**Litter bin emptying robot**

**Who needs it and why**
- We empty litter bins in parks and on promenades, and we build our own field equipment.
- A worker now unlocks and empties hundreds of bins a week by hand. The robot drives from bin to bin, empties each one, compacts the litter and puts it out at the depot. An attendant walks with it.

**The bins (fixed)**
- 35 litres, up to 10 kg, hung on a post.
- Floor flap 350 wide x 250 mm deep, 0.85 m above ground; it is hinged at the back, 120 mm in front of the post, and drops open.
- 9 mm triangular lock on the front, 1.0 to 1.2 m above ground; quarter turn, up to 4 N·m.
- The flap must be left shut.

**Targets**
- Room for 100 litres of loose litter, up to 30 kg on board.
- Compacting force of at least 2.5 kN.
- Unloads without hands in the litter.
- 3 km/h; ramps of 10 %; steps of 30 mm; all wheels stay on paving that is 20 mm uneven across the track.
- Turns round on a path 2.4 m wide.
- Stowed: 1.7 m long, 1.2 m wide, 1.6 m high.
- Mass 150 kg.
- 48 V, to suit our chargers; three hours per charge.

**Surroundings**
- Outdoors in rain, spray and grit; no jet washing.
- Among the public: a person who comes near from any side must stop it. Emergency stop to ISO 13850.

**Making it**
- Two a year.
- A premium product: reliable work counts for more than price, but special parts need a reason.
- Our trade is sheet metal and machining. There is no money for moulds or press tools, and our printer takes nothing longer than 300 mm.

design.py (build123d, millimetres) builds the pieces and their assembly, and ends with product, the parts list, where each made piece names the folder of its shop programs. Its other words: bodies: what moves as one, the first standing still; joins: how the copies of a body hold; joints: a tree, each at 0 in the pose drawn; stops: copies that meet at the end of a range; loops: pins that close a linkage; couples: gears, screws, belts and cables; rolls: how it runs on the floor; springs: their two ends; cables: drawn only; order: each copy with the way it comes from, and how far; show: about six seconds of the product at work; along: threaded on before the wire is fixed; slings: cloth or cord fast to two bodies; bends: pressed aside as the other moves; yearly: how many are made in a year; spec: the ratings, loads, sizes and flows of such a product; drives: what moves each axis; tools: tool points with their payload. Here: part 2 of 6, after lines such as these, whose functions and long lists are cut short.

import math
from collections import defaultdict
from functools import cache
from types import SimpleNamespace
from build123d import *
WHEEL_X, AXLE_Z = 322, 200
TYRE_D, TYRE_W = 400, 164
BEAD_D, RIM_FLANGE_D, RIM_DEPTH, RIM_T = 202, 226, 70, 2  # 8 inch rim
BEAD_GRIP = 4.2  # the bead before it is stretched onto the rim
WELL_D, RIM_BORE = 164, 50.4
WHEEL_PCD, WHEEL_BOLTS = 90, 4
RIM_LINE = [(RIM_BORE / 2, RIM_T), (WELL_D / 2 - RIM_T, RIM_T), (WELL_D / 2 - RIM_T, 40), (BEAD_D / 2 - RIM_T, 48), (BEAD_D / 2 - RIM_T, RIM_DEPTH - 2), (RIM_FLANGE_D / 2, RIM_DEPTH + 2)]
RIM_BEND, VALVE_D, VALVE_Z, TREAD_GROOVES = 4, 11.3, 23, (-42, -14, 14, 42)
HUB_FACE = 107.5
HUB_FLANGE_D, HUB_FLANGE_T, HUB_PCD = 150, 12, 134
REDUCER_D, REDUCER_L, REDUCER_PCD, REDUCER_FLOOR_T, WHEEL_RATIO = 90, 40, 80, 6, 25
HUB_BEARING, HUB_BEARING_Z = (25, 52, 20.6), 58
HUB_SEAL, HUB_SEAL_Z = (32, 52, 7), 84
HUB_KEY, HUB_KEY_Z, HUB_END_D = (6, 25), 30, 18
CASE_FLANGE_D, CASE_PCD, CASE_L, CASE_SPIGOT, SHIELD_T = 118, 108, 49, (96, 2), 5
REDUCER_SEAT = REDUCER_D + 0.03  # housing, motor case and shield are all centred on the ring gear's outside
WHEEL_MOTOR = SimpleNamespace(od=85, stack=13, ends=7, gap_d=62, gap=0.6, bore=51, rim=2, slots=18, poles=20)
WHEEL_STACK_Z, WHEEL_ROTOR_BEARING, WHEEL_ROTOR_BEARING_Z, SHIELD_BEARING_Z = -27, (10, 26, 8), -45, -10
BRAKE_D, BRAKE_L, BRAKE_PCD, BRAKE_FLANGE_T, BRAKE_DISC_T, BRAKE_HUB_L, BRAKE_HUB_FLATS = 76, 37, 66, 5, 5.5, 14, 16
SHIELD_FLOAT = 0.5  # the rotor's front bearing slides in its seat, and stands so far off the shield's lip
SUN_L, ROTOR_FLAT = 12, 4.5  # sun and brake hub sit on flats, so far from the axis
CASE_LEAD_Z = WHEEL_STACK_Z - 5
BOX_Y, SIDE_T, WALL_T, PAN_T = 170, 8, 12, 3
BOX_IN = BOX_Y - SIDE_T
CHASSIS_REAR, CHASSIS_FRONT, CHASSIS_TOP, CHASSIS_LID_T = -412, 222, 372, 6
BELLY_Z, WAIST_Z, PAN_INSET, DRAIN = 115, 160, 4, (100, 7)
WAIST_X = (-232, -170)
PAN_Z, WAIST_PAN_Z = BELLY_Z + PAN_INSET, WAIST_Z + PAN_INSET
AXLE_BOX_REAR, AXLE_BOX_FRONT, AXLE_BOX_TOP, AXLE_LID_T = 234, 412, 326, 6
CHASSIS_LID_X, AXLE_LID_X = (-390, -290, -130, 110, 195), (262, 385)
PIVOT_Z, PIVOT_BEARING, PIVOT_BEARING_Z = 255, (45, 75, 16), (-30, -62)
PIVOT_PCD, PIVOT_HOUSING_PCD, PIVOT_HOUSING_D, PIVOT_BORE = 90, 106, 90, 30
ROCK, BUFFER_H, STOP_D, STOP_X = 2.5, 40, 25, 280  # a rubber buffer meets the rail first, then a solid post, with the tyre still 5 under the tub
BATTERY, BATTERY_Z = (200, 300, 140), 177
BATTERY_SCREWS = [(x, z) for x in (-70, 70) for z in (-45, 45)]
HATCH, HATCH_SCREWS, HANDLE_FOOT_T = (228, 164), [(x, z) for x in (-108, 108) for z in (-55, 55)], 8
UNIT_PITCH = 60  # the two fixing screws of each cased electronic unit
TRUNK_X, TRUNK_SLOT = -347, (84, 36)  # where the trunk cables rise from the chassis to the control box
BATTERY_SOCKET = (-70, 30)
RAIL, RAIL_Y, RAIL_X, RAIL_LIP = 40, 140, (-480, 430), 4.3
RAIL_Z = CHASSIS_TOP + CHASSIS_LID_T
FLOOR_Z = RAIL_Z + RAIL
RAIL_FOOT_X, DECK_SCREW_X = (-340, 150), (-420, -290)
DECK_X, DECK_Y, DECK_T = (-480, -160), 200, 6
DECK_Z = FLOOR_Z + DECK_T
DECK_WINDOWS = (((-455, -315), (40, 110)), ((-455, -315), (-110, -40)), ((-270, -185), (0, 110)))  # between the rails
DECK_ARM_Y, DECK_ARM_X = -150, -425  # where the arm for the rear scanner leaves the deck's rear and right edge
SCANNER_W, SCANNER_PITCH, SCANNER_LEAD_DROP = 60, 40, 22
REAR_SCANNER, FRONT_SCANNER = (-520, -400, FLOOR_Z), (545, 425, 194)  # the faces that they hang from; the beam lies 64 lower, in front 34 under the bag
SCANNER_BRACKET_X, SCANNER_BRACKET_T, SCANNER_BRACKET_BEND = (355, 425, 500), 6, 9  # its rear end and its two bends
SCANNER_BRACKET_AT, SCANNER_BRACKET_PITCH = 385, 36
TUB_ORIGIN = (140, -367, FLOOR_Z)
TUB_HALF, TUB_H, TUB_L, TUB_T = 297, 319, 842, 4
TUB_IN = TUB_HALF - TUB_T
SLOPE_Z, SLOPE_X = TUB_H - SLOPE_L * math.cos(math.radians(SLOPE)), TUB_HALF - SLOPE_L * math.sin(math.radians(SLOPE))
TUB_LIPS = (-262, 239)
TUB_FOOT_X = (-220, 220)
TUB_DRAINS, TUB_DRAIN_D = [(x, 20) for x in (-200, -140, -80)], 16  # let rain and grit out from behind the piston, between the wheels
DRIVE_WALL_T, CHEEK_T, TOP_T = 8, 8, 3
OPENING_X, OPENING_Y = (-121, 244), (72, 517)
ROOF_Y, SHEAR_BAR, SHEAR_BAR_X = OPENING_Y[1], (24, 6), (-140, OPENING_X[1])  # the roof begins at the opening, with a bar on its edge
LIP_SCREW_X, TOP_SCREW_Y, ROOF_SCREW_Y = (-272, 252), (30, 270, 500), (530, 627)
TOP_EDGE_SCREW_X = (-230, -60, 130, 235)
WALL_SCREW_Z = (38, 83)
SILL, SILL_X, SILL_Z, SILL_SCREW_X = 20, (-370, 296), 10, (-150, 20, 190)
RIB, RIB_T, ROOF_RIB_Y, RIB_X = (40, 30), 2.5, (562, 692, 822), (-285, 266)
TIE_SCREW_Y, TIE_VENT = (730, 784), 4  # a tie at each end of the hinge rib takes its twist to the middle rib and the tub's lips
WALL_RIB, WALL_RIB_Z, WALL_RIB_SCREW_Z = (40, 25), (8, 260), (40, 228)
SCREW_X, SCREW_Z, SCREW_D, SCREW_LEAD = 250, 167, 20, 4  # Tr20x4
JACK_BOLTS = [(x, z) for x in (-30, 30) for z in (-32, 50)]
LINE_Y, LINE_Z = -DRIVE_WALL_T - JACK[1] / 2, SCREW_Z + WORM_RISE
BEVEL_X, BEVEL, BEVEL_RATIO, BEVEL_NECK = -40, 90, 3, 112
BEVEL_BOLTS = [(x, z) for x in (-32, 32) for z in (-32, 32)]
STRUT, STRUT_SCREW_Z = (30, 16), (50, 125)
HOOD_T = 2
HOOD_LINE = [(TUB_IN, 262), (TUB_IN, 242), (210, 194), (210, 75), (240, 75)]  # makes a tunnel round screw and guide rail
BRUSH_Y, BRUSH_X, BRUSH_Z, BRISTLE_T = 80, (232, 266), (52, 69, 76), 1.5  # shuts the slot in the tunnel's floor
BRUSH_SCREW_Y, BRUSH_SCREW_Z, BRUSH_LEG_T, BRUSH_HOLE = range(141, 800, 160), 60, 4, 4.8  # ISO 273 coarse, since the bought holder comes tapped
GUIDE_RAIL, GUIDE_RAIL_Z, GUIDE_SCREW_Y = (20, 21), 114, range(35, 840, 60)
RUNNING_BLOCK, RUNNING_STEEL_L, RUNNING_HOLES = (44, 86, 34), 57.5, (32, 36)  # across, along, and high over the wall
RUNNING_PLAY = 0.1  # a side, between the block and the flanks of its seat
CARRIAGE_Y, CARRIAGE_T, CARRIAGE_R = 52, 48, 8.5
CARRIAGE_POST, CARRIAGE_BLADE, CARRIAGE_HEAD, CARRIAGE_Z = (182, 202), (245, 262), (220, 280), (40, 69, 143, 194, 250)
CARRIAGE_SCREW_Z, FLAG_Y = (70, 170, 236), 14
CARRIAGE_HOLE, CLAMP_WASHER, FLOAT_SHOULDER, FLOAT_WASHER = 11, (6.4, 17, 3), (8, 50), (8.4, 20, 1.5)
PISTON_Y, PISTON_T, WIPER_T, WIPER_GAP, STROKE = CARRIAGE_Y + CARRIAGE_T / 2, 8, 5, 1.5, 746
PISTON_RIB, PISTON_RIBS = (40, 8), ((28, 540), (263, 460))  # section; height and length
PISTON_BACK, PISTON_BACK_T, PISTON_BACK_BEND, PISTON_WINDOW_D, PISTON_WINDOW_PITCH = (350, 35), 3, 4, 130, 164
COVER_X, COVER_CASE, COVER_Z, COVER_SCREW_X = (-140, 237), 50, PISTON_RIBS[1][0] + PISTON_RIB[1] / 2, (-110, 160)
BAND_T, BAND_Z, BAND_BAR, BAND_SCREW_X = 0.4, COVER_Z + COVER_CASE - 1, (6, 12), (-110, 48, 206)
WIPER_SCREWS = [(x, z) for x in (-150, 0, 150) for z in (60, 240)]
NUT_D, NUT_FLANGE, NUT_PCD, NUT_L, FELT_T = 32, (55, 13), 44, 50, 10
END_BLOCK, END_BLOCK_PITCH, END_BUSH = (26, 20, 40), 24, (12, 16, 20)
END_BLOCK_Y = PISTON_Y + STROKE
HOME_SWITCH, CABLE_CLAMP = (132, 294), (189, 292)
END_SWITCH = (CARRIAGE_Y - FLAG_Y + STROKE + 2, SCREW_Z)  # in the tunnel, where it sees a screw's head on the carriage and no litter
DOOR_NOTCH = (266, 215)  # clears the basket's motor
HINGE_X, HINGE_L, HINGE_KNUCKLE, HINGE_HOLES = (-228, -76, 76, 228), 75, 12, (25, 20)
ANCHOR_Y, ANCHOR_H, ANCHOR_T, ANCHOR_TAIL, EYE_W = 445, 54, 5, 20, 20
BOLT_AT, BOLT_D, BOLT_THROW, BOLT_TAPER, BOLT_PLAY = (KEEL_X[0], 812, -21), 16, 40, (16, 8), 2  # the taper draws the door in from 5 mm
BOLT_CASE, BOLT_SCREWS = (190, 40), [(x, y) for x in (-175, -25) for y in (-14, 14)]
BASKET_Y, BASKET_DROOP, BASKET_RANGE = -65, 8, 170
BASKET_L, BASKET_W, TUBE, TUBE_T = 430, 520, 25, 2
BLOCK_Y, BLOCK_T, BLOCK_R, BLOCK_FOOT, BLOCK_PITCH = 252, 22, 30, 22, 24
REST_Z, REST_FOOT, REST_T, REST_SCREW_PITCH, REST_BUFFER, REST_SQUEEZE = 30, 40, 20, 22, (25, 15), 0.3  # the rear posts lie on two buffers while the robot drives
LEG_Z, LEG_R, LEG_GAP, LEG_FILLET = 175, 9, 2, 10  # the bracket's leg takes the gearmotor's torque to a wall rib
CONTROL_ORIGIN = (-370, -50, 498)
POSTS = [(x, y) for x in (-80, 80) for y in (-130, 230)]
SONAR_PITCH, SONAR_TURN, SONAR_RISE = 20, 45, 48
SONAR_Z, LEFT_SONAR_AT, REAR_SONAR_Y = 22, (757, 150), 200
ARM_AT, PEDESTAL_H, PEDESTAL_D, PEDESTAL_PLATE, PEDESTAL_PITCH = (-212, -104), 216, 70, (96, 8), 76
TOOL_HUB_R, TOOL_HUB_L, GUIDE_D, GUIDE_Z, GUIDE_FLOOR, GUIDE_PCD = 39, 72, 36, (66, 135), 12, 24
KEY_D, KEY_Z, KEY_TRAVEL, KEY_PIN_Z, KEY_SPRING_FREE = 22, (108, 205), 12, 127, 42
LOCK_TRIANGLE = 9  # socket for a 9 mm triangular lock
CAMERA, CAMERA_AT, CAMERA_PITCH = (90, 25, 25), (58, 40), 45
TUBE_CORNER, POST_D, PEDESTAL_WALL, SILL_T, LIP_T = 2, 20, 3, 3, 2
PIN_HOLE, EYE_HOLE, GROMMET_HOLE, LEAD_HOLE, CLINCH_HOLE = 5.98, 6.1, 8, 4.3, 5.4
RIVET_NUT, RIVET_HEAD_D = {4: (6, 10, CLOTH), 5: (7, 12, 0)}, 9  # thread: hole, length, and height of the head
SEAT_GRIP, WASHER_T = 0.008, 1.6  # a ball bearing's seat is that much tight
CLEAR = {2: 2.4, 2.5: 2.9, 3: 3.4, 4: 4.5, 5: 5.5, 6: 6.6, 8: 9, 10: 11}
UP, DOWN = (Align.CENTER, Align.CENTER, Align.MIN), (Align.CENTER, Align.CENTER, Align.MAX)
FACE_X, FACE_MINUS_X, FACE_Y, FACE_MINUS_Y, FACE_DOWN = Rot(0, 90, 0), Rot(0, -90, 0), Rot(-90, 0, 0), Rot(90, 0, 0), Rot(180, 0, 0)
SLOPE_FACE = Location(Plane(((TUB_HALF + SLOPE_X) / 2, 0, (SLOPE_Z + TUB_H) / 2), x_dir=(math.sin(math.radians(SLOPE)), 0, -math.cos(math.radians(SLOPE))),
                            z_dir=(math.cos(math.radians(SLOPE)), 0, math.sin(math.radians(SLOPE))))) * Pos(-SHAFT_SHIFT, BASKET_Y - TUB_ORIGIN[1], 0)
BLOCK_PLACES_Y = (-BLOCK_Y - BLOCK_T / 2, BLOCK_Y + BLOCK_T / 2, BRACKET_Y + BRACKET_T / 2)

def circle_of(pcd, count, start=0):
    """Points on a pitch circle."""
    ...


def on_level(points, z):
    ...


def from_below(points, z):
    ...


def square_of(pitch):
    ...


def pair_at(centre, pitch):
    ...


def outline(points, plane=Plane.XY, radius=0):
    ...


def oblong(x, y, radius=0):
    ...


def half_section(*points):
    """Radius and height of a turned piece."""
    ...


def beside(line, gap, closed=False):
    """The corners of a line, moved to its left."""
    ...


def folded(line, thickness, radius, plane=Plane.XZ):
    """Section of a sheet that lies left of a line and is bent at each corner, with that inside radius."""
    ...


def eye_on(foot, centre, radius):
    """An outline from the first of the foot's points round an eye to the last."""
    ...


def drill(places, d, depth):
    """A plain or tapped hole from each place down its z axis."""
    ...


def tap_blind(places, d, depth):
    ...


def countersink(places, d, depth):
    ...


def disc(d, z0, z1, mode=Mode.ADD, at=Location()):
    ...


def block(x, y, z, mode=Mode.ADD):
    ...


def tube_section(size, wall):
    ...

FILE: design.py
@cache
def make_key_guide():
    r, bore, length = GUIDE_D / 2, KEY_D / 2, GUIDE_Z[1] - GUIDE_Z[0]
    with BuildPart() as guide:
        revolve(half_section((0, 0), (r - 0.5, 0), (r, 0.5), (r, length - 30), (r - 3, length - 18), (r - 3, length - 1), (r - 4, length), (bore + 0.5, length), (bore, length - 0.5),
                             (bore, GUIDE_FLOOR), (0, GUIDE_FLOOR)), Axis.Z)
        tap_blind(from_below(circle_of(GUIDE_PCD, 3), 0), 4, 7)
        drill([Pos(r, 0, KEY_PIN_Z - GUIDE_Z[0]) * FACE_X], PIN_HOLE, 2 * r)
    return guide.part


KEY_SLOT_W, KEY_SOCKET_DEPTH, KEY_SOCKET_R, KEY_FLOOR_R = 6.1, 11, 1.6, 0.5
KEY_FUNNEL_D, KEY_FUNNEL_ANGLE = 18, 120  # leads the key onto the lock
KEY_FUNNEL_H = KEY_FUNNEL_D / 2 / math.tan(math.radians(KEY_FUNNEL_ANGLE / 2))
KEY_SLOT_Z = KEY_PIN_Z - KEY_Z[0] + KEY_TRAVEL / 2


def key_socket(plane=Plane.XY):
    return outline(circle_of((LOCK_TRIANGLE + KEY_SOCKET_R + 0.3) * 4 / 3, 3), plane, KEY_SOCKET_R)


@cache
def make_key():
    r, length = KEY_D / 2 - 0.03, KEY_Z[1] - KEY_Z[0]
    with BuildPart() as key:
        revolve(half_section((0, 0), (r - 0.5, 0), (r, 0.5), (r, length - 1.5), (r - 1.5, length), (0, length)), Axis.Z)
        with BuildSketch(Plane.YZ):
            with Locations((0, KEY_SLOT_Z)):
                SlotCenterToCenter(KEY_TRAVEL, KEY_SLOT_W, rotation=90)
        extrude(amount=r, both=True, mode=Mode.SUBTRACT)
        extrude(key_socket(Plane.XY.offset(length)), -KEY_SOCKET_DEPTH, mode=Mode.SUBTRACT)
        fillet(key.faces().filter_by(Plane.XY).sort_by(Axis.Z)[-2].edges(), KEY_FLOOR_R)
        revolve(half_section((0, length), (KEY_FUNNEL_D / 2, length), (0, length - KEY_FUNNEL_H)), Axis.Z, mode=Mode.SUBTRACT)
    return key.part


KEY_SPRING_COILS, KEY_SPRING = 6, (18, 1.4, KEY_Z[0] - GUIDE_Z[0] - GUIDE_FLOOR)


@cache
def make_key_spring():
    with BuildPart() as spring:
        disc(KEY_SPRING[0], 0, KEY_SPRING[2])
        disc(KEY_SPRING[0] - 2 * KEY_SPRING[1], 0, KEY_SPRING[2], Mode.SUBTRACT)
    return spring.part


@cache
def make_camera_case():
    with BuildPart() as case:
        with BuildSketch():
            SlotOverall(*CAMERA[:2])
        extrude(amount=CAMERA[2])
        with BuildSketch(Plane.XY.offset(CAMERA[2])):
            SlotOverall(CAMERA[0] - 4, CAMERA[1] - 4)
        extrude(amount=-1.5, mode=Mode.SUBTRACT)
        drill(from_below(pair_at((0, 0), CAMERA_PITCH), 0), 3, 5)
    return case.part


@cache
def make_camera_window():
    with BuildPart() as window:
        with BuildSketch(Plane.XY.offset(CAMERA[2])):
            SlotOverall(CAMERA[0] - 4, CAMERA[1] - 4)
        extrude(amount=-1.5)
        drill(on_level([(x, 0) for x in (-32, -17, 4, 33)], CAMERA[2]), 8, 0.5)
    return window.part


# ======== Wheels

def rim_half(valve):
    with BuildPart() as rim:
        revolve(folded(RIM_LINE[::-1], RIM_T, RIM_BEND), Axis.Z)
        drill(on_level(circle_of(WHEEL_PCD, WHEEL_BOLTS), RIM_T), CLEAR[10], RIM_T)
        if valve:
            drill([VALVE_SEAT * Pos(0, 0, 1)], VALVE_D, RIM_T + 2)
    return rim.part


VALVE_SEAT = Rot(0, 0, -45) * Pos(WELL_D / 2 - RIM_T, 0, VALVE_Z) * FACE_MINUS_X


@cache
def make_tyre():
    r, w, bead = TYRE_D / 2, TYRE_W / 2, BEAD_D / 2
    with BuildPart() as tyre:
        with BuildSketch(Plane.XZ):
            with BuildLine() as half:
                Spline((r, 0), (r - 2, w - 34), (r - 10, w - 12), (r - 26, w - 3), (r - 50, w), (r - 74, w - 5), (bead + 13, RIM_DEPTH - 1), tangents=((0, 1), (-1, -0.6)))
                Polyline((bead + 13, RIM_DEPTH - 1), (bead + 3, RIM_DEPTH - 4.5), (bead - BEAD_GRIP / 2, RIM_DEPTH - 10), (bead - BEAD_GRIP / 2, 52), (bead + 10, 54))
                Spline((bead + 10, 54), (r - 50, w - 7), (r - 18, w - 18), (r - 11, 0), tangents=((1, 1), (0, -1)))
                mirror(half.edges(), about=Plane.XZ)
            make_face()
            with Locations(*[(r, z) for z in TREAD_GROOVES]):
                Rectangle(12, 5, mode=Mode.SUBTRACT)
        revolve(axis=Axis.Z)
    return tyre.part


@cache
def make_valve():
    with BuildPart() as valve:
        revolve(half_section((0, -6), (8, -6), (8, -RIM_T), (VALVE_D / 2, -RIM_T), (VALVE_D / 2, 0.3), (6.5, 0.6), (3.8, 14), (3.8, 22), (0, 22)), Axis.Z)
    return valve.part


# ======== Wheel drives

HUB_BEARING_TOP, REDUCER_FLOOR, REDUCER_SCREWS = HUB_BEARING_Z + HUB_BEARING[2], REDUCER_L + REDUCER_FLOOR_T, circle_of(REDUCER_PCD, 6)


@cache
def make_hub_housing():
    r, seat, ring, top = HUB_FLANGE_D / 2, (HUB_BEARING[1] - SEAT_GRIP) / 2, REDUCER_SEAT / 2, HUB_SEAL_Z + HUB_SEAL[2] + 1
    recess, deep = CASE_SPIGOT[0] / 2 + 0.2, CASE_SPIGOT[1] + 0.2
    with BuildPart() as housing:
        revolve(half_section((recess, 0), (r - 0.5, 0), (r, 0.5), (r, HUB_FLANGE_T - 0.5), (r - 0.5, HUB_FLANGE_T), (ring + 5, HUB_FLANGE_T), (ring + 5, REDUCER_FLOOR - 1), (ring + 4, REDUCER_FLOOR),
                             (seat + 9, REDUCER_FLOOR), (seat + 8, REDUCER_FLOOR + 1),
                             (seat + 8, top - 1), (seat + 7, top), (seat + 0.6, top), (seat, top - 0.6), (seat, HUB_BEARING_TOP + 2.15), (seat + 1.5, HUB_BEARING_TOP + 2.15), (seat + 1.5, HUB_BEARING_TOP),
                             (seat, HUB_BEARING_TOP), (seat, HUB_BEARING_Z), (seat - 3, HUB_BEARING_Z), (seat - 3, REDUCER_L), (ring, REDUCER_L), (ring, deep + 0.5), (ring + 0.5, deep), (recess, deep)), Axis.Z)
        drill(on_level(circle_of(HUB_PCD, 4, 45), HUB_FLANGE_T), CLEAR[8], HUB_FLANGE_T)
        drill(on_level(circle_of(CASE_PCD, 4), HUB_FLANGE_T), 5, HUB_FLANGE_T)
        drill(on_level(REDUCER_SCREWS, REDUCER_FLOOR), CLEAR[4], REDUCER_FLOOR_T)
    return housing.part


HUB_KEY_SEAT = Location(Plane((HUB_END_D / 2 - 3.5, 0, HUB_KEY_Z), x_dir=(0, 0, 1), z_dir=(1, 0, 0)))  # DIN 6885 keyway


@cache
def make_hub():
    end, journal, land, pilot, flange = HUB_END_D / 2 - 0.015, (HUB_BEARING[0] + SEAT_GRIP) / 2, HUB_SEAL[0] / 2, RIM_BORE / 2 - 0.2, WHEEL_PCD / 2 + 11
    with BuildPart() as hub:
        revolve(half_section((0, 16), (end - 0.5, 16), (end, 16.5), (end, 44), (journal - 0.5, 44), (journal, 44.5), (journal, HUB_BEARING_Z - 1.3), (journal - 0.55, HUB_BEARING_Z - 1.3), (journal - 0.55, HUB_BEARING_Z),
                             (journal, HUB_BEARING_Z), (journal, HUB_BEARING_TOP), (land - 0.6, HUB_BEARING_TOP), (land, HUB_BEARING_TOP + 1.5), (land, HUB_FACE - 10), (flange - 0.5, HUB_FACE - 10), (flange, HUB_FACE - 9.5),
                             (flange, HUB_FACE - 0.5), (flange - 0.5, HUB_FACE), (pilot, HUB_FACE), (pilot, HUB_FACE + 10), (pilot - 2, HUB_FACE + 12), (0, HUB_FACE + 12)), Axis.Z)
        with BuildSketch(Plane(HUB_KEY_SEAT)):
            SlotOverall(HUB_KEY[1], HUB_KEY[0])
        extrude(amount=HUB_KEY[0], mode=Mode.SUBTRACT)
        drill(on_level(circle_of(WHEEL_PCD, WHEEL_BOLTS), HUB_FACE), 10, 10)
    return hub.part


@cache
def make_hub_key():
    with BuildPart() as key:
        with BuildSketch():
            SlotOverall(HUB_KEY[1], HUB_KEY[0])
        extrude(amount=HUB_KEY[0])
    return key.part


@cache
def make_motor_case():
    stator, r, seat, floor = WHEEL_MOTOR.od / 2 + 0.025, WHEEL_MOTOR.od / 2 + 4, (WHEEL_ROTOR_BEARING[1] - SEAT_GRIP) / 2, WHEEL_ROTOR_BEARING_Z + WHEEL_ROTOR_BEARING[2]
    flange, pilot, spigot, lip = CASE_FLANGE_D / 2, REDUCER_SEAT / 2, CASE_SPIGOT[0] / 2, CASE_SPIGOT[1]
    with BuildPart() as case:
        revolve(half_section((seat - 2, -CASE_L), (r - 0.5, -CASE_L), (r, 0.5 - CASE_L), (r, -SIDE_T), (flange - 0.5, -SIDE_T), (flange, 0.5 - SIDE_T), (flange, 0), (spigot, 0), (spigot, lip), (pilot + 0.3, lip),
                             (pilot, lip - 0.3), (pilot, -SHIELD_T), (stator + 0.4, -SHIELD_T), (stator, -SHIELD_T - 0.4), (stator, WHEEL_STACK_Z),
                             (stator - 1.2, WHEEL_STACK_Z), (stator - 1.2, floor), (seat, floor), (seat, WHEEL_ROTOR_BEARING_Z), (seat - 2, WHEEL_ROTOR_BEARING_Z)), Axis.Z)
        drill(on_level(circle_of(CASE_PCD, 4), 0), CLEAR[5], SIDE_T)
        drill(on_level(circle_of(BRAKE_PCD, 3, 30), floor), 4, CASE_L + floor)
        drill([Pos(0, r, CASE_LEAD_Z) * FACE_Y], 7, 7)
    return case.part


@cache
def make_motor_shield():
    """Carries the rotor's front bearing; it is clamped between the case and the ring gear."""
    r, seat, low, lip = REDUCER_D / 2, WHEEL_ROTOR_BEARING[1] / 2, SHIELD_BEARING_Z, SHIELD_BEARING_Z + WHEEL_ROTOR_BEARING[2] + SHIELD_FLOAT
    with BuildPart() as shield:
        revolve(half_section((seat - 2, 0), (r - 0.3, 0), (r, -0.3), (r, 0.3 - SHIELD_T), (r - 0.3, -SHIELD_T), (seat + 4, -SHIELD_T), (seat + 4, low + 0.4), (seat + 3.6, low), (seat + 0.4, low), (seat, low + 0.4),
                             (seat, lip), (seat - 2, lip)), Axis.Z)
    return shield.part


ROTOR_TAIL = -CASE_L - BRAKE_FLANGE_T - BRAKE_HUB_L
ROTOR_FLATS = ((0.5, SUN_L), (ROTOR_TAIL, ROTOR_TAIL + BRAKE_HUB_L))


@cache
def make_wheel_rotor_shaft():
    r, seat, shoulder = (WHEEL_ROTOR_BEARING[0] + SEAT_GRIP) / 2, WHEEL_MOTOR.bore / 2 - 0.015, WHEEL_ROTOR_BEARING_Z + WHEEL_ROTOR_BEARING[2]
    low, high, tail, end = WHEEL_STACK_Z - 2, WHEEL_STACK_Z + WHEEL_MOTOR.stack + 2, ROTOR_TAIL, WHEEL_ROTOR_BEARING[0] / 2 - 0.02
    with BuildPart() as shaft:
        revolve(half_section((0, tail), (end - 0.4, tail), (end, tail + 0.4), (end, WHEEL_ROTOR_BEARING_Z - 2), (r, WHEEL_ROTOR_BEARING_Z - 1), (r, shoulder), (r + 1.5, shoulder), (r + 1.5, low - 2), (seat + 1.5, low - 2),
                             (seat + 1.5, low), (seat, low), (seat, high - 0.4), (seat - 0.4, high), (r + 1.5, high), (r + 1.5, SHIELD_BEARING_Z), (r, SHIELD_BEARING_Z), (r, -1.5), (end, -0.5),
                             (end, SUN_L - 0.4), (end - 0.4, SUN_L), (0, SUN_L)), Axis.Z)
        for span in ROTOR_FLATS:
            block((ROTOR_FLAT, r + 1), (-r, r), span, Mode.SUBTRACT)
    return shaft.part


def flatted_bore(z0, z1):
    """The bore of a hub that sits on one of the rotor shaft's flats."""
    with BuildSketch(Plane.XY.offset(z0)) as bore:
        Circle(WHEEL_ROTOR_BEARING[0] / 2)
        split(bisect_by=Plane.YZ.offset(ROTOR_FLAT + 0.02), keep=Keep.BOTTOM)
    return bore.sketch, z1 - z0


@cache
def make_reducer_ring():
    with BuildPart() as gear:
        add(ring(REDUCER_D - 20, REDUCER_D, REDUCER_L))
        drill(on_level(REDUCER_SCREWS, REDUCER_L), 4, 10)
    return gear.part


@cache
def make_reducer_sun():
    with BuildPart() as sun:
        disc(20, 0, SUN_L + 1)
        disc(WHEEL_ROTOR_BEARING[0], 0, 1, Mode.SUBTRACT)
        extrude(*flatted_bore(0, SUN_L + 1), mode=Mode.SUBTRACT)
    return sun.part


@cache
def make_reducer_carrier():
    with BuildPart() as carrier:
        disc(REDUCER_D - 20.4, 0.5, REDUCER_L - 0.5)
        disc(20.4, 0, 14, Mode.SUBTRACT)
        disc(HUB_END_D, 15.5, REDUCER_L, Mode.SUBTRACT)
        block((0, HUB_END_D / 2 + 2.8), (-HUB_KEY[0] / 2, HUB_KEY[0] / 2), (15.5, REDUCER_L), Mode.SUBTRACT)
    return carrier.part


@cache
def make_brake_body():
    """The disc runs between its own steel flange and the armature."""
    armature = BRAKE_FLANGE_T + BRAKE_DISC_T + 0.2
    with BuildPart() as brake:
        revolve(half_section((10, 0), (BRAKE_D / 2, 0), (BRAKE_D / 2, BRAKE_L), (10, BRAKE_L), (10, armature), (28.5, armature), (28.5, BRAKE_FLANGE_T), (10, BRAKE_FLANGE_T)), Axis.Z)
        drill(on_level(circle_of(BRAKE_PCD, 3, -30), BRAKE_L), 4.3, BRAKE_L)
    return brake.part


@cache
def make_brake_disc():
    """Slides on the hexagon of its hub."""
    with BuildPart() as rotor:
        with BuildSketch(Plane.XY.offset(BRAKE_FLANGE_T + 0.1)):
            Circle(28)
            RegularPolygon(BRAKE_HUB_FLATS / 2 + 0.03, 6, major_radius=False, mode=Mode.SUBTRACT)
        extrude(amount=BRAKE_DISC_T)
    return rotor.part


@cache
def make_brake_hub():
    with BuildPart() as hub:
        with BuildSketch(Plane.XY.offset(BRAKE_FLANGE_T)):
            RegularPolygon(BRAKE_HUB_FLATS / 2, 6, major_radius=False)
        extrude(amount=BRAKE_HUB_L)
        extrude(*flatted_bore(BRAKE_FLANGE_T, BRAKE_FLANGE_T + BRAKE_HUB_L), mode=Mode.SUBTRACT)
    return hub.part


# ======== Platform

def trunk_slot(thickness):
    with BuildSketch() as slot:
        with Locations((TRUNK_X, 0)):
            SlotOverall(*TRUNK_SLOT)
    extrude(slot.sketch, thickness, mode=Mode.SUBTRACT)


def drive_seat(x):
    """The hole for a wheel drive, and its four threads."""
    drill([Pos(x, AXLE_Z, SIDE_T)], CASE_FLANGE_D + 0.4, SIDE_T)
    drill([Pos(x, AXLE_Z) * p for p in on_level(circle_of(HUB_PCD, 4, 45), SIDE_T)], 8, SIDE_T)


BATTERY_MID = BATTERY_Z + BATTERY[2] / 2


def chassis_side(window):
    with BuildPart() as side:
        extrude(outline([(CHASSIS_REAR, BELLY_Z), (WAIST_X[0], BELLY_Z), (WAIST_X[1], WAIST_Z), (CHASSIS_FRONT, WAIST_Z), (CHASSIS_FRONT, CHASSIS_TOP), (CHASSIS_REAR, CHASSIS_TOP)], radius=2), SIDE_T, dir=(0, 0, 1))
        drive_seat(-WHEEL_X)
        tap_blind([Pos(x, CHASSIS_TOP, SIDE_T / 2) * FACE_Y for x in CHASSIS_LID_X], 4, 11)
        if window:
            extrude(oblong((-BATTERY[0] / 2 - 2, BATTERY[0] / 2 + 2), (BATTERY_Z - 3, BATTERY_Z + BATTERY[2] + 3), 3), SIDE_T, mode=Mode.SUBTRACT)
            drill([Pos(x, BATTERY_MID + z, SIDE_T) for x, z in HATCH_SCREWS], 5, SIDE_T)
    return side.part


def pan_holes(x):
    """Two for a wheel controller's screws, and two that let water out."""
    drill(on_level(pair_at((x, 0), UNIT_PITCH), PAN_Z + PAN_T), CLEAR[4], PAN_T)
    drill([Pos(x, side * DRAIN[0], PAN_Z + PAN_T) for side in (-1, 1)], DRAIN[1], PAN_T)


@cache
def make_chassis_pan():
    line = [(CHASSIS_REAR + PAN_INSET, CHASSIS_TOP), (CHASSIS_REAR + PAN_INSET, PAN_Z), (WAIST_X[0], PAN_Z), (WAIST_X[1], WAIST_PAN_Z), (CHASSIS_FRONT - WALL_T, WAIST_PAN_Z)]
    with BuildPart() as pan:
        extrude(folded(line, PAN_T, PAN_T), BOX_IN, both=True)
        pan_holes(-WHEEL_X)
    return pan.part


@cache
def make_bulkhead():
    with BuildPart() as wall:
        extrude(oblong((-BOX_IN, BOX_IN), (WAIST_PAN_Z - PIVOT_Z, CHASSIS_TOP - PIVOT_Z)), WALL_T)
        drill([Pos(0, 0, WALL_T)], PIVOT_HOUSING_D + 0.4, WALL_T)
        drill(on_level(circle_of(PIVOT_HOUSING_PCD, 4, 45), WALL_T), 8, WALL_T)
    return wall.part


RUNNER = (20, BATTERY_Z - WAIST_PAN_Z - PAN_T, 280)


@cache
def make_battery_runner():
    with BuildPart() as runner:
        Box(RUNNER[0], RUNNER[2], RUNNER[1], align=UP)
    return runner.part


CHASSIS_LID_SCREWS = [(x, side * (BOX_Y - SIDE_T / 2)) for x in CHASSIS_LID_X for side in (-1, 1)]
AXLE_LID_SCREWS = [(x, side * (BOX_Y - SIDE_T / 2)) for x in AXLE_LID_X for side in (-1, 1)]
RAIL_FEET, DECK_SCREWS, BUFFERS, AXLE_STOPS = ([(x, side * RAIL_Y) for x in row for side in (-1, 1)] for row in (RAIL_FOOT_X, DECK_SCREW_X, [WHEEL_X], [STOP_X]))


@cache
def make_chassis_lid():
    with BuildPart() as lid:
        extrude(oblong((CHASSIS_REAR, CHASSIS_FRONT), (-BOX_Y - 3, BOX_Y + 3), 4), CHASSIS_LID_T)
        drill(on_level(CHASSIS_LID_SCREWS, CHASSIS_LID_T), CLEAR[4], CHASSIS_LID_T)
        drill(on_level(RAIL_FEET, CHASSIS_LID_T), CLEAR[8], CHASSIS_LID_T)
        trunk_slot(CHASSIS_LID_T)
    return lid.part


@cache
def make_axle_box_side():
    with BuildPart() as side:
        extrude(oblong((AXLE_BOX_REAR, AXLE_BOX_FRONT), (BELLY_Z, AXLE_BOX_TOP), 2), SIDE_T)
        drive_seat(WHEEL_X)
        tap_blind([Pos(x, AXLE_BOX_TOP, SIDE_T / 2) * FACE_Y for x in AXLE_LID_X], 4, 11)
    return side.part


AXLE_BOX_NOSE = AXLE_BOX_FRONT - PAN_INSET


@cache
def make_axle_box_pan():
    with BuildPart() as pan:
        extrude(folded([(AXLE_BOX_REAR + WALL_T, PAN_Z), (AXLE_BOX_NOSE, PAN_Z), (AXLE_BOX_NOSE, AXLE_BOX_TOP)], PAN_T, PAN_T), BOX_IN, both=True)
        pan_holes(WHEEL_X)
    return pan.part


@cache
def make_axle_box_wall():
    with BuildPart() as wall:
        extrude(oblong((-BOX_IN, BOX_IN), (PAN_Z - PIVOT_Z, AXLE_BOX_TOP - PIVOT_Z)), WALL_T)
        drill([Pos(0, 0, WALL_T)], 50.4, WALL_T)
        drill(on_level(circle_of(PIVOT_PCD, 4, 45), WALL_T), CLEAR[8], WALL_T)
    return wall.part


@cache
def make_axle_box_lid():
    with BuildPart() as lid:
        extrude(oblong((AXLE_BOX_REAR, AXLE_BOX_FRONT), (-BOX_Y - 3, BOX_Y + 3), 4), AXLE_LID_T)
        drill(on_level(AXLE_LID_SCREWS, AXLE_LID_T), CLEAR[4], AXLE_LID_T)
        drill(on_level(BUFFERS, AXLE_LID_T), 6, AXLE_LID_T)
        drill(on_level(AXLE_STOPS, AXLE_LID_T), CLEAR[6], AXLE_LID_T)
    return lid.part


STOP_H = round((RAIL_Z - PIVOT_Z - (RAIL_Y + STOP_D / 2) * math.sin(math.radians(ROCK))) / math.cos(math.radians(ROCK)) + PIVOT_Z - AXLE_BOX_TOP - AXLE_LID_T, 2)


@cache
def make_axle_stop():
    with BuildPart() as post:
        Cylinder(STOP_D / 2, STOP_H, align=UP)
        tap_blind([FACE_DOWN], 6, 14)
    return post.part


PIVOT_FLANGE_Z = CHASSIS_FRONT - WALL_T - AXLE_BOX_REAR


@cache
def make_pivot():
    r, bore, (front, rear) = (PIVOT_BEARING[0] + SEAT_GRIP) / 2, PIVOT_BORE / 2, PIVOT_BEARING_Z
    shoulder, flange = front + PIVOT_BEARING[2], PIVOT_PCD / 2 + 10
    with BuildPart() as pivot:
        revolve(half_section((bore + 1, rear - 6), (r - 0.6, rear - 6), (r, rear - 5.4), (r, rear - 1.85), (r - 1.25, rear - 1.85), (r - 1.25, rear), (r, rear), (r, shoulder), (r + 4, shoulder), (r + 4, -10), (flange - 0.5, -10),
                             (flange, -9.5), (flange, -0.5), (flange - 0.5, 0), (25, 0), (25, 7), (24, 8), (bore + 1, 8), (bore, 7), (bore, rear - 5)), Axis.Z)
        drill(on_level(circle_of(PIVOT_PCD, 4, 45), 0), 8, 10)
    return pivot.part


@cache
def make_pivot_housing():
    seat, r, flange, (front, rear) = (PIVOT_BEARING[1] - SEAT_GRIP) / 2, PIVOT_HOUSING_D / 2, PIVOT_HOUSING_PCD / 2 + 8, PIVOT_BEARING_Z
    nose, step = PIVOT_FLANGE_Z + WALL_T, rear + PIVOT_BEARING[2]
    with BuildPart() as housing:
        revolve(half_section((seat + 0.6, rear - 2), (r - 1.5, rear - 2), (r - 1, rear - 1.5), (r - 1, PIVOT_FLANGE_Z - 10), (flange, PIVOT_FLANGE_Z - 10), (flange, PIVOT_FLANGE_Z), (r, PIVOT_FLANGE_Z), (r, nose - 0.6),
                             (r - 0.6, nose), (seat + 0.6, nose), (seat, nose - 0.6), (seat, front), (seat - 3, front), (seat - 3, step), (seat, step), (seat, rear - 1.4)), Axis.Z)
        drill(on_level(circle_of(PIVOT_HOUSING_PCD, 4, 45), PIVOT_FLANGE_Z), CLEAR[8], 10)
    return housing.part


@cache
def make_battery():
    with BuildPart() as battery:
        extrude(oblong((-BATTERY[0] / 2, BATTERY[0] / 2), (-BATTERY[2] / 2, BATTERY[2] / 2), 6), -BATTERY[1])
        extrude(Pos(-BATTERY_SOCKET[0], BATTERY_SOCKET[1], -BATTERY[1]) * oblong((-24, 24), (-18, 18), 3), -20)
        drill(on_level(BATTERY_SCREWS, 0), 5, 12)
    return battery.part


@cache
def make_battery_hatch():
    with BuildPart() as hatch:
        extrude(oblong((-HATCH[0] / 2, HATCH[0] / 2), (-HATCH[1] / 2, HATCH[1] / 2), 6), PAN_T)
        drill(on_level(BATTERY_SCREWS + HATCH_SCREWS, PAN_T), CLEAR[5], PAN_T)
    return hatch.part


HANDLE_SCREWS = BATTERY_SCREWS[1::2]


@cache
def make_hatch_handle():
    half, foot = HANDLE_SCREWS[1][0], HANDLE_FOOT_T
    side = [(half + 10, 0), (half + 10, foot), (half - 10, foot), (half - 20, 40), (0, 40), (0, 30), (half - 28, 30), (half - 19, 0)]
    with BuildPart() as handle:
        for hand in (-1, 1):
            extrude(outline([(hand * x, z) for x, z in side], Plane.XZ), 10, both=True)
        drill(on_level(pair_at((0, 0), 2 * half), foot), CLEAR[5], foot)
    return handle.part


# ======== Interface frame

SLOT = [(20, -4.1), (20 - RAIL_LIP, -4.1), (20 - RAIL_LIP, -10), (13.5, -10), (7.8, -4.3), (7.8, 4.3), (13.5, 10), (20 - RAIL_LIP, 10), (20 - RAIL_LIP, 4.1), (20, 4.1), (20, 19), (19, 20)]
RAIL_SECTION = [(round(p.X, 3), round(p.Y, 3)) for k in range(4) for p in (Vector(q).rotate(Axis.Z, 90 * k) for q in SLOT)]


@cache
def make_interface_rail():
    with BuildPart() as rail:
        extrude(outline(RAIL_SECTION, Plane.YZ), RAIL_X[1] - RAIL_X[0], dir=(1, 0, 0))
    return rail.part


def slot_nut(d):
    with BuildPart() as nut:
        extrude(outline([(-3.9, -1.5), (-3.9, -RAIL_LIP), (-8, -RAIL_LIP), (-8, -7), (-5, -10), (5, -10), (8, -7), (8, -RAIL_LIP), (3.9, -RAIL_LIP), (3.9, -1.5)], Plane.YZ), 11, both=True)
        drill([Location()], d, 12)
    return nut.part


POST_PLACES = [(CONTROL_ORIGIN[0] + x, CONTROL_ORIGIN[1] + y) for x, y in POSTS]
POST_L = CONTROL_ORIGIN[2] - DECK_Z
REAR_SCANNER_SCREWS, FRONT_SCANNER_SCREWS = ([(x, y + side * SCANNER_PITCH / 2) for side in (-1, 1)] for x, y, _ in (REAR_SCANNER, FRONT_SCANNER))
SCANNER_BRACKET_SCREWS = [(SCANNER_BRACKET_AT + x, FRONT_SCANNER[1] + y) for x, y in square_of(SCANNER_BRACKET_PITCH)]


@cache
def make_scanner_bracket():
    """Hangs from the tub's front left corner, so that the beam doesn't rock with the axle."""
    (tail, shoulder, knee), (x, y, low), t = SCANNER_BRACKET_X, FRONT_SCANNER, SCANNER_BRACKET_T
    line = [(tail, FLOOR_Z - t), (shoulder, FLOOR_Z - t), (knee, low), (x + SCANNER_W / 2, low)]
    with BuildPart() as bracket:
        extrude(folded(line, t, SCANNER_BRACKET_BEND, Plane.XZ.offset(-y)), SCANNER_W / 2, both=True)
        drill(on_level(SCANNER_BRACKET_SCREWS, FLOOR_Z), CLEAR[5], t)
        drill(on_level(FRONT_SCANNER_SCREWS, low + t), CLEAR[4], t)
    return bracket.part

@cache
def make_deck():
    (rear, front), (x, y, _), half = DECK_X, REAR_SCANNER, SCANNER_W / 2
    arm = [(rear, DECK_ARM_Y), (x - half, y + half), (x - half, y - half), (x + half, y - half), (x + half, y + half), (DECK_ARM_X, -DECK_Y)]
    with BuildPart() as deck:
        extrude(outline([(front, -DECK_Y), (front, DECK_Y), (rear, DECK_Y), *arm], radius=12), DECK_T)
        drill(on_level(DECK_SCREWS, DECK_T), CLEAR[8], DECK_T)
        drill(on_level(POST_PLACES, DECK_T), CLEAR[6], DECK_T)
        drill(on_level(REAR_SCANNER_SCREWS, DECK_T), CLEAR[4], DECK_T)
        drill([Pos(*ARM_AT, DECK_T)], 30, DECK_T)
        trunk_slot(DECK_T)
        for window in DECK_WINDOWS:
            extrude(oblong(*window, 12), DECK_T, mode=Mode.SUBTRACT)
    return deck.part


@cache
def make_box_post():
    with BuildPart() as post:
        Cylinder(POST_D / 2, POST_L, align=UP)
        tap_blind([Pos(0, 0, POST_L), FACE_DOWN], 6, 14)
    return post.part


@cache
def make_pedestal_tube():
    with BuildPart() as tube:
        disc(PEDESTAL_D, 0, PEDESTAL_H - PEDESTAL_PLATE[1])
        disc(PEDESTAL_D - 2 * PEDESTAL_WALL, 0, PEDESTAL_H, Mode.SUBTRACT)
    return tube.part


@cache
def make_pedestal_plate():
    half, thick = PEDESTAL_PLATE[0] / 2, PEDESTAL_PLATE[1]
    with BuildPart() as plate:
        extrude(oblong((-half, half), (-half, half), 10), thick)
        drill([Pos(0, 0, thick)], 44, thick)
        drill(on_level(square_of(PEDESTAL_PITCH), thick), 6, thick)
    return plate.part


# ======== Container

TUB_FEET = [(x, side * RAIL_Y - TUB_ORIGIN[1]) for x in TUB_FOOT_X for side in (-1, 1)]
BOLT_CASE_SCREWS = [(BOLT_AT[0] + x, BOLT_AT[1] + y) for x, y in BOLT_SCREWS]
TOP_SCREWS, ROOF_SCREWS, TIE_SCREWS = ([(x, y) for x in LIP_SCREW_X for y in row] for row in (TOP_SCREW_Y, ROOF_SCREW_Y, TIE_SCREW_Y))
TOP_EDGE_SCREWS = [(x, -DRIVE_WALL_T / 2) for x in TOP_EDGE_SCREW_X]
WALLS = (Location(), Rot(0, 0, 180))
JACK_SCREWS = [(side * SCREW_X + x, SCREW_Z + z) for side in (-1, 1) for x, z in JACK_BOLTS]
WALL_SCREWS = [(side * SCREW_X, z) for side in (-1, 1) for z in WALL_SCREW_Z]
BEVEL_SCREWS = [(BEVEL_X + x, LINE_Z + z) for x, z in BEVEL_BOLTS]
BAND_SCREWS = [(x, BAND_Z - BAND_BAR[1] / 2) for x in BAND_SCREW_X]
SILL_SCREWS, STRUT_SCREWS = [(x, SILL_Z + 12) for x in SILL_SCREW_X], [(BEVEL_X, z) for z in STRUT_SCREW_Z]
SONAR_SCREWS = [Pos(0, 0, side * SONAR_PITCH / 2) * FACE_X for side in (-1, 1)]
SONAR_SEATS = [Pos(TUB_HALF, -DRIVE_WALL_T / 2, SONAR_Z), Pos(TUB_HALF, *LEFT_SONAR_AT) * FACE_DOWN]
END_SWITCH_SEAT = Pos(-TUB_HALF, *END_SWITCH) * FACE_MINUS_X


def on_walls(rows, heights, out=0):
    """Places on the outside of the front and the rear wall."""
    return [Pos(0, y, z) * wall * Pos(TUB_HALF + out, 0, 0) * FACE_X for wall in WALLS for y in rows for z in heights]


END_BLOCK_SCREWS = on_walls([END_BLOCK_Y + END_BLOCK[1] / 2], (SCREW_Z - END_BLOCK_PITCH / 2, SCREW_Z + END_BLOCK_PITCH / 2))
GUIDE_SCREWS, BRUSH_SCREWS = on_walls(GUIDE_SCREW_Y, [GUIDE_RAIL_Z]), on_walls(BRUSH_SCREW_Y, [BRUSH_SCREW_Z])
REST_SEATS = [Pos(TUB_HALF, BASKET_Y - TUB_ORIGIN[1] + side * (BASKET_W - TUBE) / 2, REST_Z) * FACE_MINUS_Y * Pos(0, 0, -REST_T / 2) for side in (-1, 1)]
REST_THREADS = [Pos(0, side * REST_SCREW_PITCH / 2, REST_T / 2) * FACE_MINUS_X for side in (-1, 1)]
REST_SCREWS = [seat * p * Pos(0, 0, TUB_T) for seat in REST_SEATS for p in REST_THREADS]


def slope_screws(y):
    return [SLOPE_FACE * Pos(side * BLOCK_PITCH / 2, y, -TUB_T) * FACE_DOWN for side in (-1, 1)]


@cache
def make_tub():
    line = [(TUB_LIPS[0], TUB_H), (-TUB_HALF, TUB_H), (-TUB_HALF, 0), (TUB_HALF, 0), (TUB_HALF, SLOPE_Z), (SLOPE_X, TUB_H), (TUB_LIPS[1], TUB_H)]
    with BuildPart() as tub:
        extrude(folded(line, TUB_T, TUB_T), TUB_L, dir=(0, 1, 0))
        countersink(on_level(TUB_FEET + BOLT_CASE_SCREWS, TUB_T), 5, TUB_T)
        countersink(END_BLOCK_SCREWS + GUIDE_SCREWS + REST_SCREWS, 5, TUB_T)
        drill(BRUSH_SCREWS, BRUSH_HOLE, TUB_T)
        drill(on_level(TOP_SCREWS + ROOF_SCREWS + TIE_SCREWS, TUB_H), 4, TUB_T)
        drill(on_walls(ROOF_RIB_Y[1:], WALL_RIB_SCREW_Z), 4, TUB_T)
        drill([SONAR_SEATS[1] * p for p in SONAR_SCREWS], 4, TUB_T)
        drill([END_SWITCH_SEAT], 12, TUB_T)
        drill([Pos(x - TUB_ORIGIN[0], y - TUB_ORIGIN[1], TUB_T) for x, y in SCANNER_BRACKET_SCREWS], 5, TUB_T)
        drill(on_level(TUB_DRAINS, TUB_T), TUB_DRAIN_D, TUB_T)
        drill([p for y in BLOCK_PLACES_Y for p in slope_screws(y)], CLEAR[6], TUB_T)
    return tub.part


def cheek(side):
    inner, top = SCREW_X - 55, HOOD_LINE[0][1] - 4
    with BuildPart() as cheek:
        extrude(outline([(inner, TUB_T), (TUB_IN - 6, TUB_T), (TUB_IN, TUB_T + 6), (TUB_IN, top), (inner, top)]), CHEEK_T)
        drill([Pos(SCREW_X, SCREW_Z, CHEEK_T)], SCREW_D + 4, CHEEK_T)
        countersink(on_level(JACK_SCREWS[4:], CHEEK_T) if side < 0 else from_below(JACK_SCREWS[4:], 0), 8, CHEEK_T)
        drill(on_level(WALL_SCREWS[2:], CHEEK_T), 6, CHEEK_T)
    return cheek.part


@cache
def make_cheek():
    return cheek(-1)


@cache
def make_front_cheek():
    return cheek(1)


HOOD_START = CHEEK_T + 10


@cache
def make_screw_hood():
    with BuildPart() as hood:
        extrude(folded(HOOD_LINE[::-1], HOOD_T, HOOD_T), (TUB_L - HOOD_START) / 2, both=True)
    return hood.part


@cache
def make_corner_plate():
    rib = TUB_HALF + WALL_RIB[1] - 3
    with BuildPart() as plate:
        extrude(outline([(SLOPE_X, DOOR_NOTCH[1] + 1), (rib, DOOR_NOTCH[1] + 1), (rib, WALL_RIB_Z[1] - 3), (TUB_HALF, SLOPE_Z), (SLOPE_X + 3, TUB_H - 5), (SLOPE_X, TUB_H - 5)]), TUB_T)
    return plate.part


@cache
def make_drive_wall():
    t = DRIVE_WALL_T
    with BuildPart() as wall:
        extrude(outline([(-TUB_HALF, 0), (TUB_HALF, 0), (TUB_HALF, SLOPE_Z), (SLOPE_X, TUB_H), (-TUB_HALF, TUB_H)], radius=2), t)
        drill(on_level([(side * SCREW_X, SCREW_Z) for side in (-1, 1)], t), SCREW_D + 4, t)
        drill(on_level(JACK_SCREWS, t), CLEAR[8], t)
        drill(on_level(WALL_SCREWS + BEVEL_SCREWS, t), CLEAR[6], t)
        drill(on_level(SILL_SCREWS + STRUT_SCREWS + [CABLE_CLAMP], t), 5, t)
        drill(on_level([HOME_SWITCH], t), 12, t)
        countersink(on_level(BAND_SCREWS, t), 4, t)
        tap_blind([Pos(x, TUB_H, t / 2) * FACE_Y for x in TOP_EDGE_SCREW_X], 4, 9)
        tap_blind([Pos(TUB_HALF, SONAR_Z + side * SONAR_PITCH / 2, t / 2) * FACE_X for side in (-1, 1)], 4, 9)
    return wall.part


@cache
def make_sill():
    with BuildPart() as sill:
        extrude(outline([(0, 0), (SILL, 0), (SILL, SILL_T), (SILL_T, SILL_T), (SILL_T, SILL), (0, SILL)], Plane.YZ.offset(-SILL_X[1])), SILL_X[1] - SILL_X[0], dir=(1, 0, 0))
        drill([Pos(-x, SILL_T, z - SILL_Z) * FACE_Y for x, z in SILL_SCREWS], CLEAR[5], SILL_T)
    return sill.part


STRUT_Z = (SILL_Z + SILL + 1, LINE_Z - BEVEL / 2 - 0.5)


@cache
def make_strut():
    with BuildPart() as strut:
        block((-STRUT[0] / 2, STRUT[0] / 2), STRUT_Z, (0, STRUT[1]))
        drill([Pos(0, z, STRUT[1]) for z in STRUT_SCREW_Z], CLEAR[5], STRUT[1])
    return strut.part


@cache
def make_top_plate():
    near = -DRIVE_WALL_T - 1.5
    with BuildPart() as plate:
        extrude(outline([(-TUB_HALF, near), (SLOPE_X, near), (SLOPE_X, ROOF_Y), (OPENING_X[1], ROOF_Y), (OPENING_X[1], OPENING_Y[0]), (OPENING_X[0], OPENING_Y[0]), (OPENING_X[0], ROOF_Y), (-TUB_HALF, ROOF_Y)], radius=3), TOP_T)
        drill(on_level(TOP_SCREWS + TOP_EDGE_SCREWS, TOP_T), CLEAR[4], TOP_T)
    return plate.part


@cache
def make_actuator_anchor():
    """Its tail is welded to the roof's first rib, which takes the actuator's pull."""
    tail = ROOF_RIB_Y[0] - RIB[0] / 2 - ANCHOR_Y
    with BuildPart() as anchor:
        extrude(eye_on([(-28, 0), (28, 0)], (0, ANCHOR_H), 10), ANCHOR_T, dir=(0, 0, 1))
        extrude(outline([(0, 0), (tail, 0), (tail, ANCHOR_TAIL), (0, ANCHOR_TAIL)]), ANCHOR_T)
        drill([Pos(0, ANCHOR_H, ANCHOR_T)], EYE_HOLE, ANCHOR_T)
    return anchor.part


@cache
def make_shear_bar():
    with BuildPart() as bar:
        Box(SHEAR_BAR_X[1] - SHEAR_BAR_X[0], *SHEAR_BAR, align=UP)
    return bar.part


@cache
def make_roof():
    with BuildPart() as roof:
        extrude(oblong((-TUB_HALF, SLOPE_X), (ROOF_Y + 0.5, TUB_L), 2), TOP_T)
        drill(on_level(ROOF_SCREWS + TIE_SCREWS, TOP_T), CLEAR[4], TOP_T)
    return roof.part


HINGE_SCREW_X = [x + side * HINGE_HOLES[0] for x in HINGE_X for side in (-1, 1)]


def rib(size, hinge_y=None, end=RIB_X[1]):
    """A stiffening tube; two of them carry the hinges."""
    with BuildPart() as tube:
        extrude(Pos(RIB_X[0], 0, 0) * tube_section(size, RIB_T), end - RIB_X[0], dir=(1, 0, 0))
        if hinge_y is not None:
            drill([Pos(x, hinge_y, size[1] / 2) for x in HINGE_SCREW_X], RIVET_NUT[5][0], RIB_T)
    return tube.part


TIE_Y = sum(ROOF_RIB_Y[1:]) / 2


@cache
def make_roof_tie():
    """The screws go in through its top and bear on its bottom; rain leaves by the vents."""
    screws = [(y - TIE_Y, 0) for y in TIE_SCREW_Y]
    with BuildPart() as tube:
        extrude(tube_section((TUBE, TUBE), TUBE_T), (ROOF_RIB_Y[2] - ROOF_RIB_Y[1] - RIB[0]) / 2, both=True)
        drill(on_level(screws, TUBE / 2), 9, TUBE_T)
        drill(on_level(screws, TUBE_T - TUBE / 2), CLEAR[4], TUBE_T)
        drill([wall * Pos(0, TUBE / 2, TUBE_T + TIE_VENT / 2 + 1 - TUBE / 2) * FACE_Y for wall in WALLS], TIE_VENT, TUBE_T)
    return tube.part


LEG_NUT = Pos(LEG_Z, -WALL_RIB[0] / 2, 0) * FACE_MINUS_Y


@cache
def make_wall_rib():
    with BuildPart() as tube:
        extrude(Pos(WALL_RIB_Z[0], 0, 0) * tube_section(WALL_RIB, TUBE_T), WALL_RIB_Z[1] - WALL_RIB_Z[0], dir=(1, 0, 0))
        drill([Pos(z, 0, WALL_RIB[1] / 2) for z in WALL_RIB_SCREW_Z], 11, 2)
        drill([Pos(z, 0, 2 - WALL_RIB[1] / 2) for z in WALL_RIB_SCREW_Z], CLEAR[4], 2)
    return tube.part


@cache
def make_motor_wall_rib():
    with BuildPart() as tube:
        add(make_wall_rib())
        drill([LEG_NUT], RIVET_NUT[5][0], TUBE_T)  # for the motor bracket's leg
    return tube.part


# ======== Press

def piston_outline(gap, under_lips):
    """Follows the tub and its two tunnels with that gap."""
    side, low, top = TUB_IN - gap, TUB_T + gap, TUB_H - TUB_T - gap
    skirt, eave, wall, rim = beside(HOOD_LINE[::-1], HOOD_T + gap + 0.6)[1:]
    leg, below, under = side - BRUSH_LEG_T, BRUSH_Z[0] - gap, BRUSH_Z[1] - gap
    hood = [(side - 3, low), (side, low + 3), (side, below), (leg, below), (leg, under), (skirt.X, under), (eave.X, eave.Y), (wall.X, wall.Y)]
    front = [(wall.X - 3, rim.Y), (SLOPE_X - 11 - gap, top - 3), (TUB_LIPS[1] - 2, top - 3), (TUB_LIPS[1] - 2, under_lips)]
    rear = [(TUB_LIPS[0] + 2, under_lips), (TUB_LIPS[0] + 2, top - 1), (4 - wall.X, top - 1), (-wall.X, top - 5)]
    return outline(hood + front + rear + [(-x, z) for x, z in hood[::-1]])


CARRIAGE_SCREWS = [(side * sum(CARRIAGE_POST) / 2, z) for side in (1, -1) for z in CARRIAGE_SCREW_Z]


@cache
def make_piston():
    with BuildPart() as piston:
        extrude(piston_outline(2.5, TUB_H - 2.5), PISTON_T, dir=(0, 0, 1))
        drill(on_level(CARRIAGE_SCREWS, PISTON_T), 6, PISTON_T)
        drill(on_level(WIPER_SCREWS, PISTON_T), 5, PISTON_T)
    return piston.part


@cache
def make_wiper():
    with BuildPart() as wiper:
        extrude(piston_outline(WIPER_GAP, TUB_H - WIPER_GAP), WIPER_T, dir=(0, 0, 1))
        countersink(from_below(WIPER_SCREWS, 0), 5, WIPER_T)
        drill(on_level(CARRIAGE_SCREWS, WIPER_T), CLEAR[6], WIPER_T)
    return wiper.part


def piston_rib(length, hole_d):
    with BuildPart() as bar:
        Box(length, *PISTON_RIB)
        drill([Pos(x, 0, PISTON_RIB[1] / 2) for x in COVER_SCREW_X], hole_d, PISTON_RIB[1])
    return bar.part


PISTON_RIB_Z = [z for z, _ in PISTON_RIBS]


@cache
def make_piston_back():
    """Stands between the ribs; its flanges are the box's ends."""
    half, deep, high = PISTON_BACK[0] / 2, PISTON_BACK[1], PISTON_RIB_Z[1] - PISTON_RIB_Z[0] - PISTON_RIB[1]
    with BuildPart() as back:
        extrude(folded([(-half, deep), (-half, 0), (half, 0), (half, deep)], PISTON_BACK_T, PISTON_BACK_BEND), high / 2, both=True)
        drill(on_level(pair_at((0, 0), PISTON_WINDOW_PITCH), PISTON_BACK_T), PISTON_WINDOW_D, PISTON_BACK_T)
    return back.part


COVER_Y = (PISTON_Y - COVER_CASE, PISTON_Y)
COVER_THREADS = from_below([(x, PISTON_Y - PISTON_RIB[0] / 2) for x in COVER_SCREW_X], COVER_Z)
BAND_X, BAND_THREADS = (COVER_X[0] + 2, COVER_X[1] - 2), [Pos(x, 0, z) * FACE_MINUS_Y for x, z in BAND_SCREWS]


@cache
def make_cover_case():
    """Holds the spring roller; the band leaves it under a scraper at its top."""
    with BuildPart() as case:
        extrude(Plane.YZ.offset(COVER_X[0]) * oblong(COVER_Y, (COVER_Z, COVER_Z + COVER_CASE), 6), COVER_X[1] - COVER_X[0], dir=(1, 0, 0))
        add(make_cover_band(), mode=Mode.SUBTRACT)
        drill(COVER_THREADS, 5, 10)
    return case.part


@cache
def make_cover_band():  # the length that is out while the piston is at home
    with BuildPart() as band:
        block(BAND_X, (0, COVER_Y[0] + 10), (BAND_Z - BAND_T, BAND_Z))
    return band.part


@cache
def make_cover_bar():
    with BuildPart() as bar:
        block(BAND_X, (0, BAND_BAR[0]), (BAND_Z - BAND_BAR[1], BAND_Z - BAND_T))
        drill(BAND_THREADS, 4, BAND_BAR[0])
    return bar.part


@cache
def make_shoulder_screw():  # ISO 7379
    r, length = FLOAT_SHOULDER[0] / 2 - 0.01, FLOAT_SHOULDER[1]
    with BuildPart() as bolt:
        revolve(half_section((0, -length - 11), (2.3, -length - 11), (3, -length - 10.3), (3, -length), (r, -length), (r, 0), (6.5, 0), (6.5, 5.5), (0, 5.5)), Axis.Z)
        with BuildSketch(Plane.XY.offset(5.5)):
            RegularPolygon(2, 6, major_radius=False)
        extrude(amount=-3.3, mode=Mode.SUBTRACT)
    return bolt.part


BLOCK_SEAT_X, BLOCK_SEAT_Z = TUB_IN - RUNNING_BLOCK[2], [GUIDE_RAIL_Z + side * (RUNNING_BLOCK[0] / 2 + RUNNING_PLAY) for side in (-1, 1)]
RUNNING_SCREWS = [(x * RUNNING_HOLES[0] / 2, y * RUNNING_HOLES[1] / 2) for x, y in square_of(2)]
NUT_SCREWS = [(SCREW_X + x, SCREW_Z + z) for x, z in circle_of(NUT_PCD, 4, 45)]


def through_blade(x):
    """The lines of the running block's four screws."""
    return [Pos(x, GUIDE_RAIL_Z + across, along) * FACE_MINUS_X for across, along in RUNNING_SCREWS]


def flag_seat(side):
    return Pos(CARRIAGE_HEAD[1], SCREW_Z, side * FLAG_Y) * FACE_X


def carriage_outline():
    (post_in, post_out), (blade_in, blade_out), (head_in, head_out), (low, gutter, chin, head, top) = CARRIAGE_POST, CARRIAGE_BLADE, CARRIAGE_HEAD, CARRIAGE_Z
    hollows = [(post_out, gutter), (blade_in, gutter), (blade_in, chin), (blade_out, GUIDE_RAIL_Z)]
    with BuildSketch() as sketch:
        add(outline([(post_in, low), (blade_out, low), hollows[3], (head_out, BLOCK_SEAT_Z[1] - 2), (head_out, head), (head_in, head), (head_in, chin), *hollows[2::-1], (post_out, top), (post_in, top)]))
        for corner in hollows:
            fillet(sketch.vertices().sort_by_distance(corner)[0], CARRIAGE_R)
    return sketch.sketch


@cache
def make_piston_carriage():
    """Reaches under the hood and up through the brush: the post carries the piston, the blade the running block, the head the nut. One shape serves both walls."""
    half, post = CARRIAGE_T / 2, CARRIAGE_POST[1] - CARRIAGE_POST[0]
    with BuildPart() as carriage:
        extrude(carriage_outline(), half, both=True)
        block((BLOCK_SEAT_X, TUB_IN), BLOCK_SEAT_Z, (-half, half), Mode.SUBTRACT)
        drill([Pos(SCREW_X, SCREW_Z, half)], NUT_D + 0.4, CARRIAGE_T)
        drill(through_blade(CARRIAGE_POST[0]), CLEAR[5], post)  # lets the key through to the block's screws
        drill(through_blade(CARRIAGE_BLADE[0]), CLEAR[5], BLOCK_SEAT_X - CARRIAGE_BLADE[0])
        for on_face in (lambda points: on_level(points, half), lambda points: from_below(points, -half)):
            tap_blind(on_face(NUT_SCREWS), 5, 14)
        drill(on_level(CARRIAGE_SCREWS[:3], half), CARRIAGE_HOLE, CARRIAGE_T)
        tap_blind([flag_seat(side) for side in (-1, 1)], 6, 7.5)
    return carriage.part


def guide_section(play=0):
    half, high = GUIDE_RAIL[0] / 2, GUIDE_RAIL[1]
    flank = [(half, 0), (half, 8), (half - 3, 11), (half - 3, 13), (half, 16), (half, high - 2), (half - 2, high)]
    return outline([(p.X, p.Y) for p in beside(flank + [(-x, z) for x, z in flank[::-1]], -play, True)], Plane.XZ)


GUIDE_Y = (CHEEK_T, TUB_L)
GUIDE_THREADS = from_below([(0, y - sum(GUIDE_Y) / 2) for y in GUIDE_SCREW_Y], 0)


@cache
def make_guide_rail():
    with BuildPart() as rail:
        extrude(guide_section(), (GUIDE_Y[1] - GUIDE_Y[0]) / 2, both=True)
        drill(GUIDE_THREADS, 5, 10)
    return rail.part
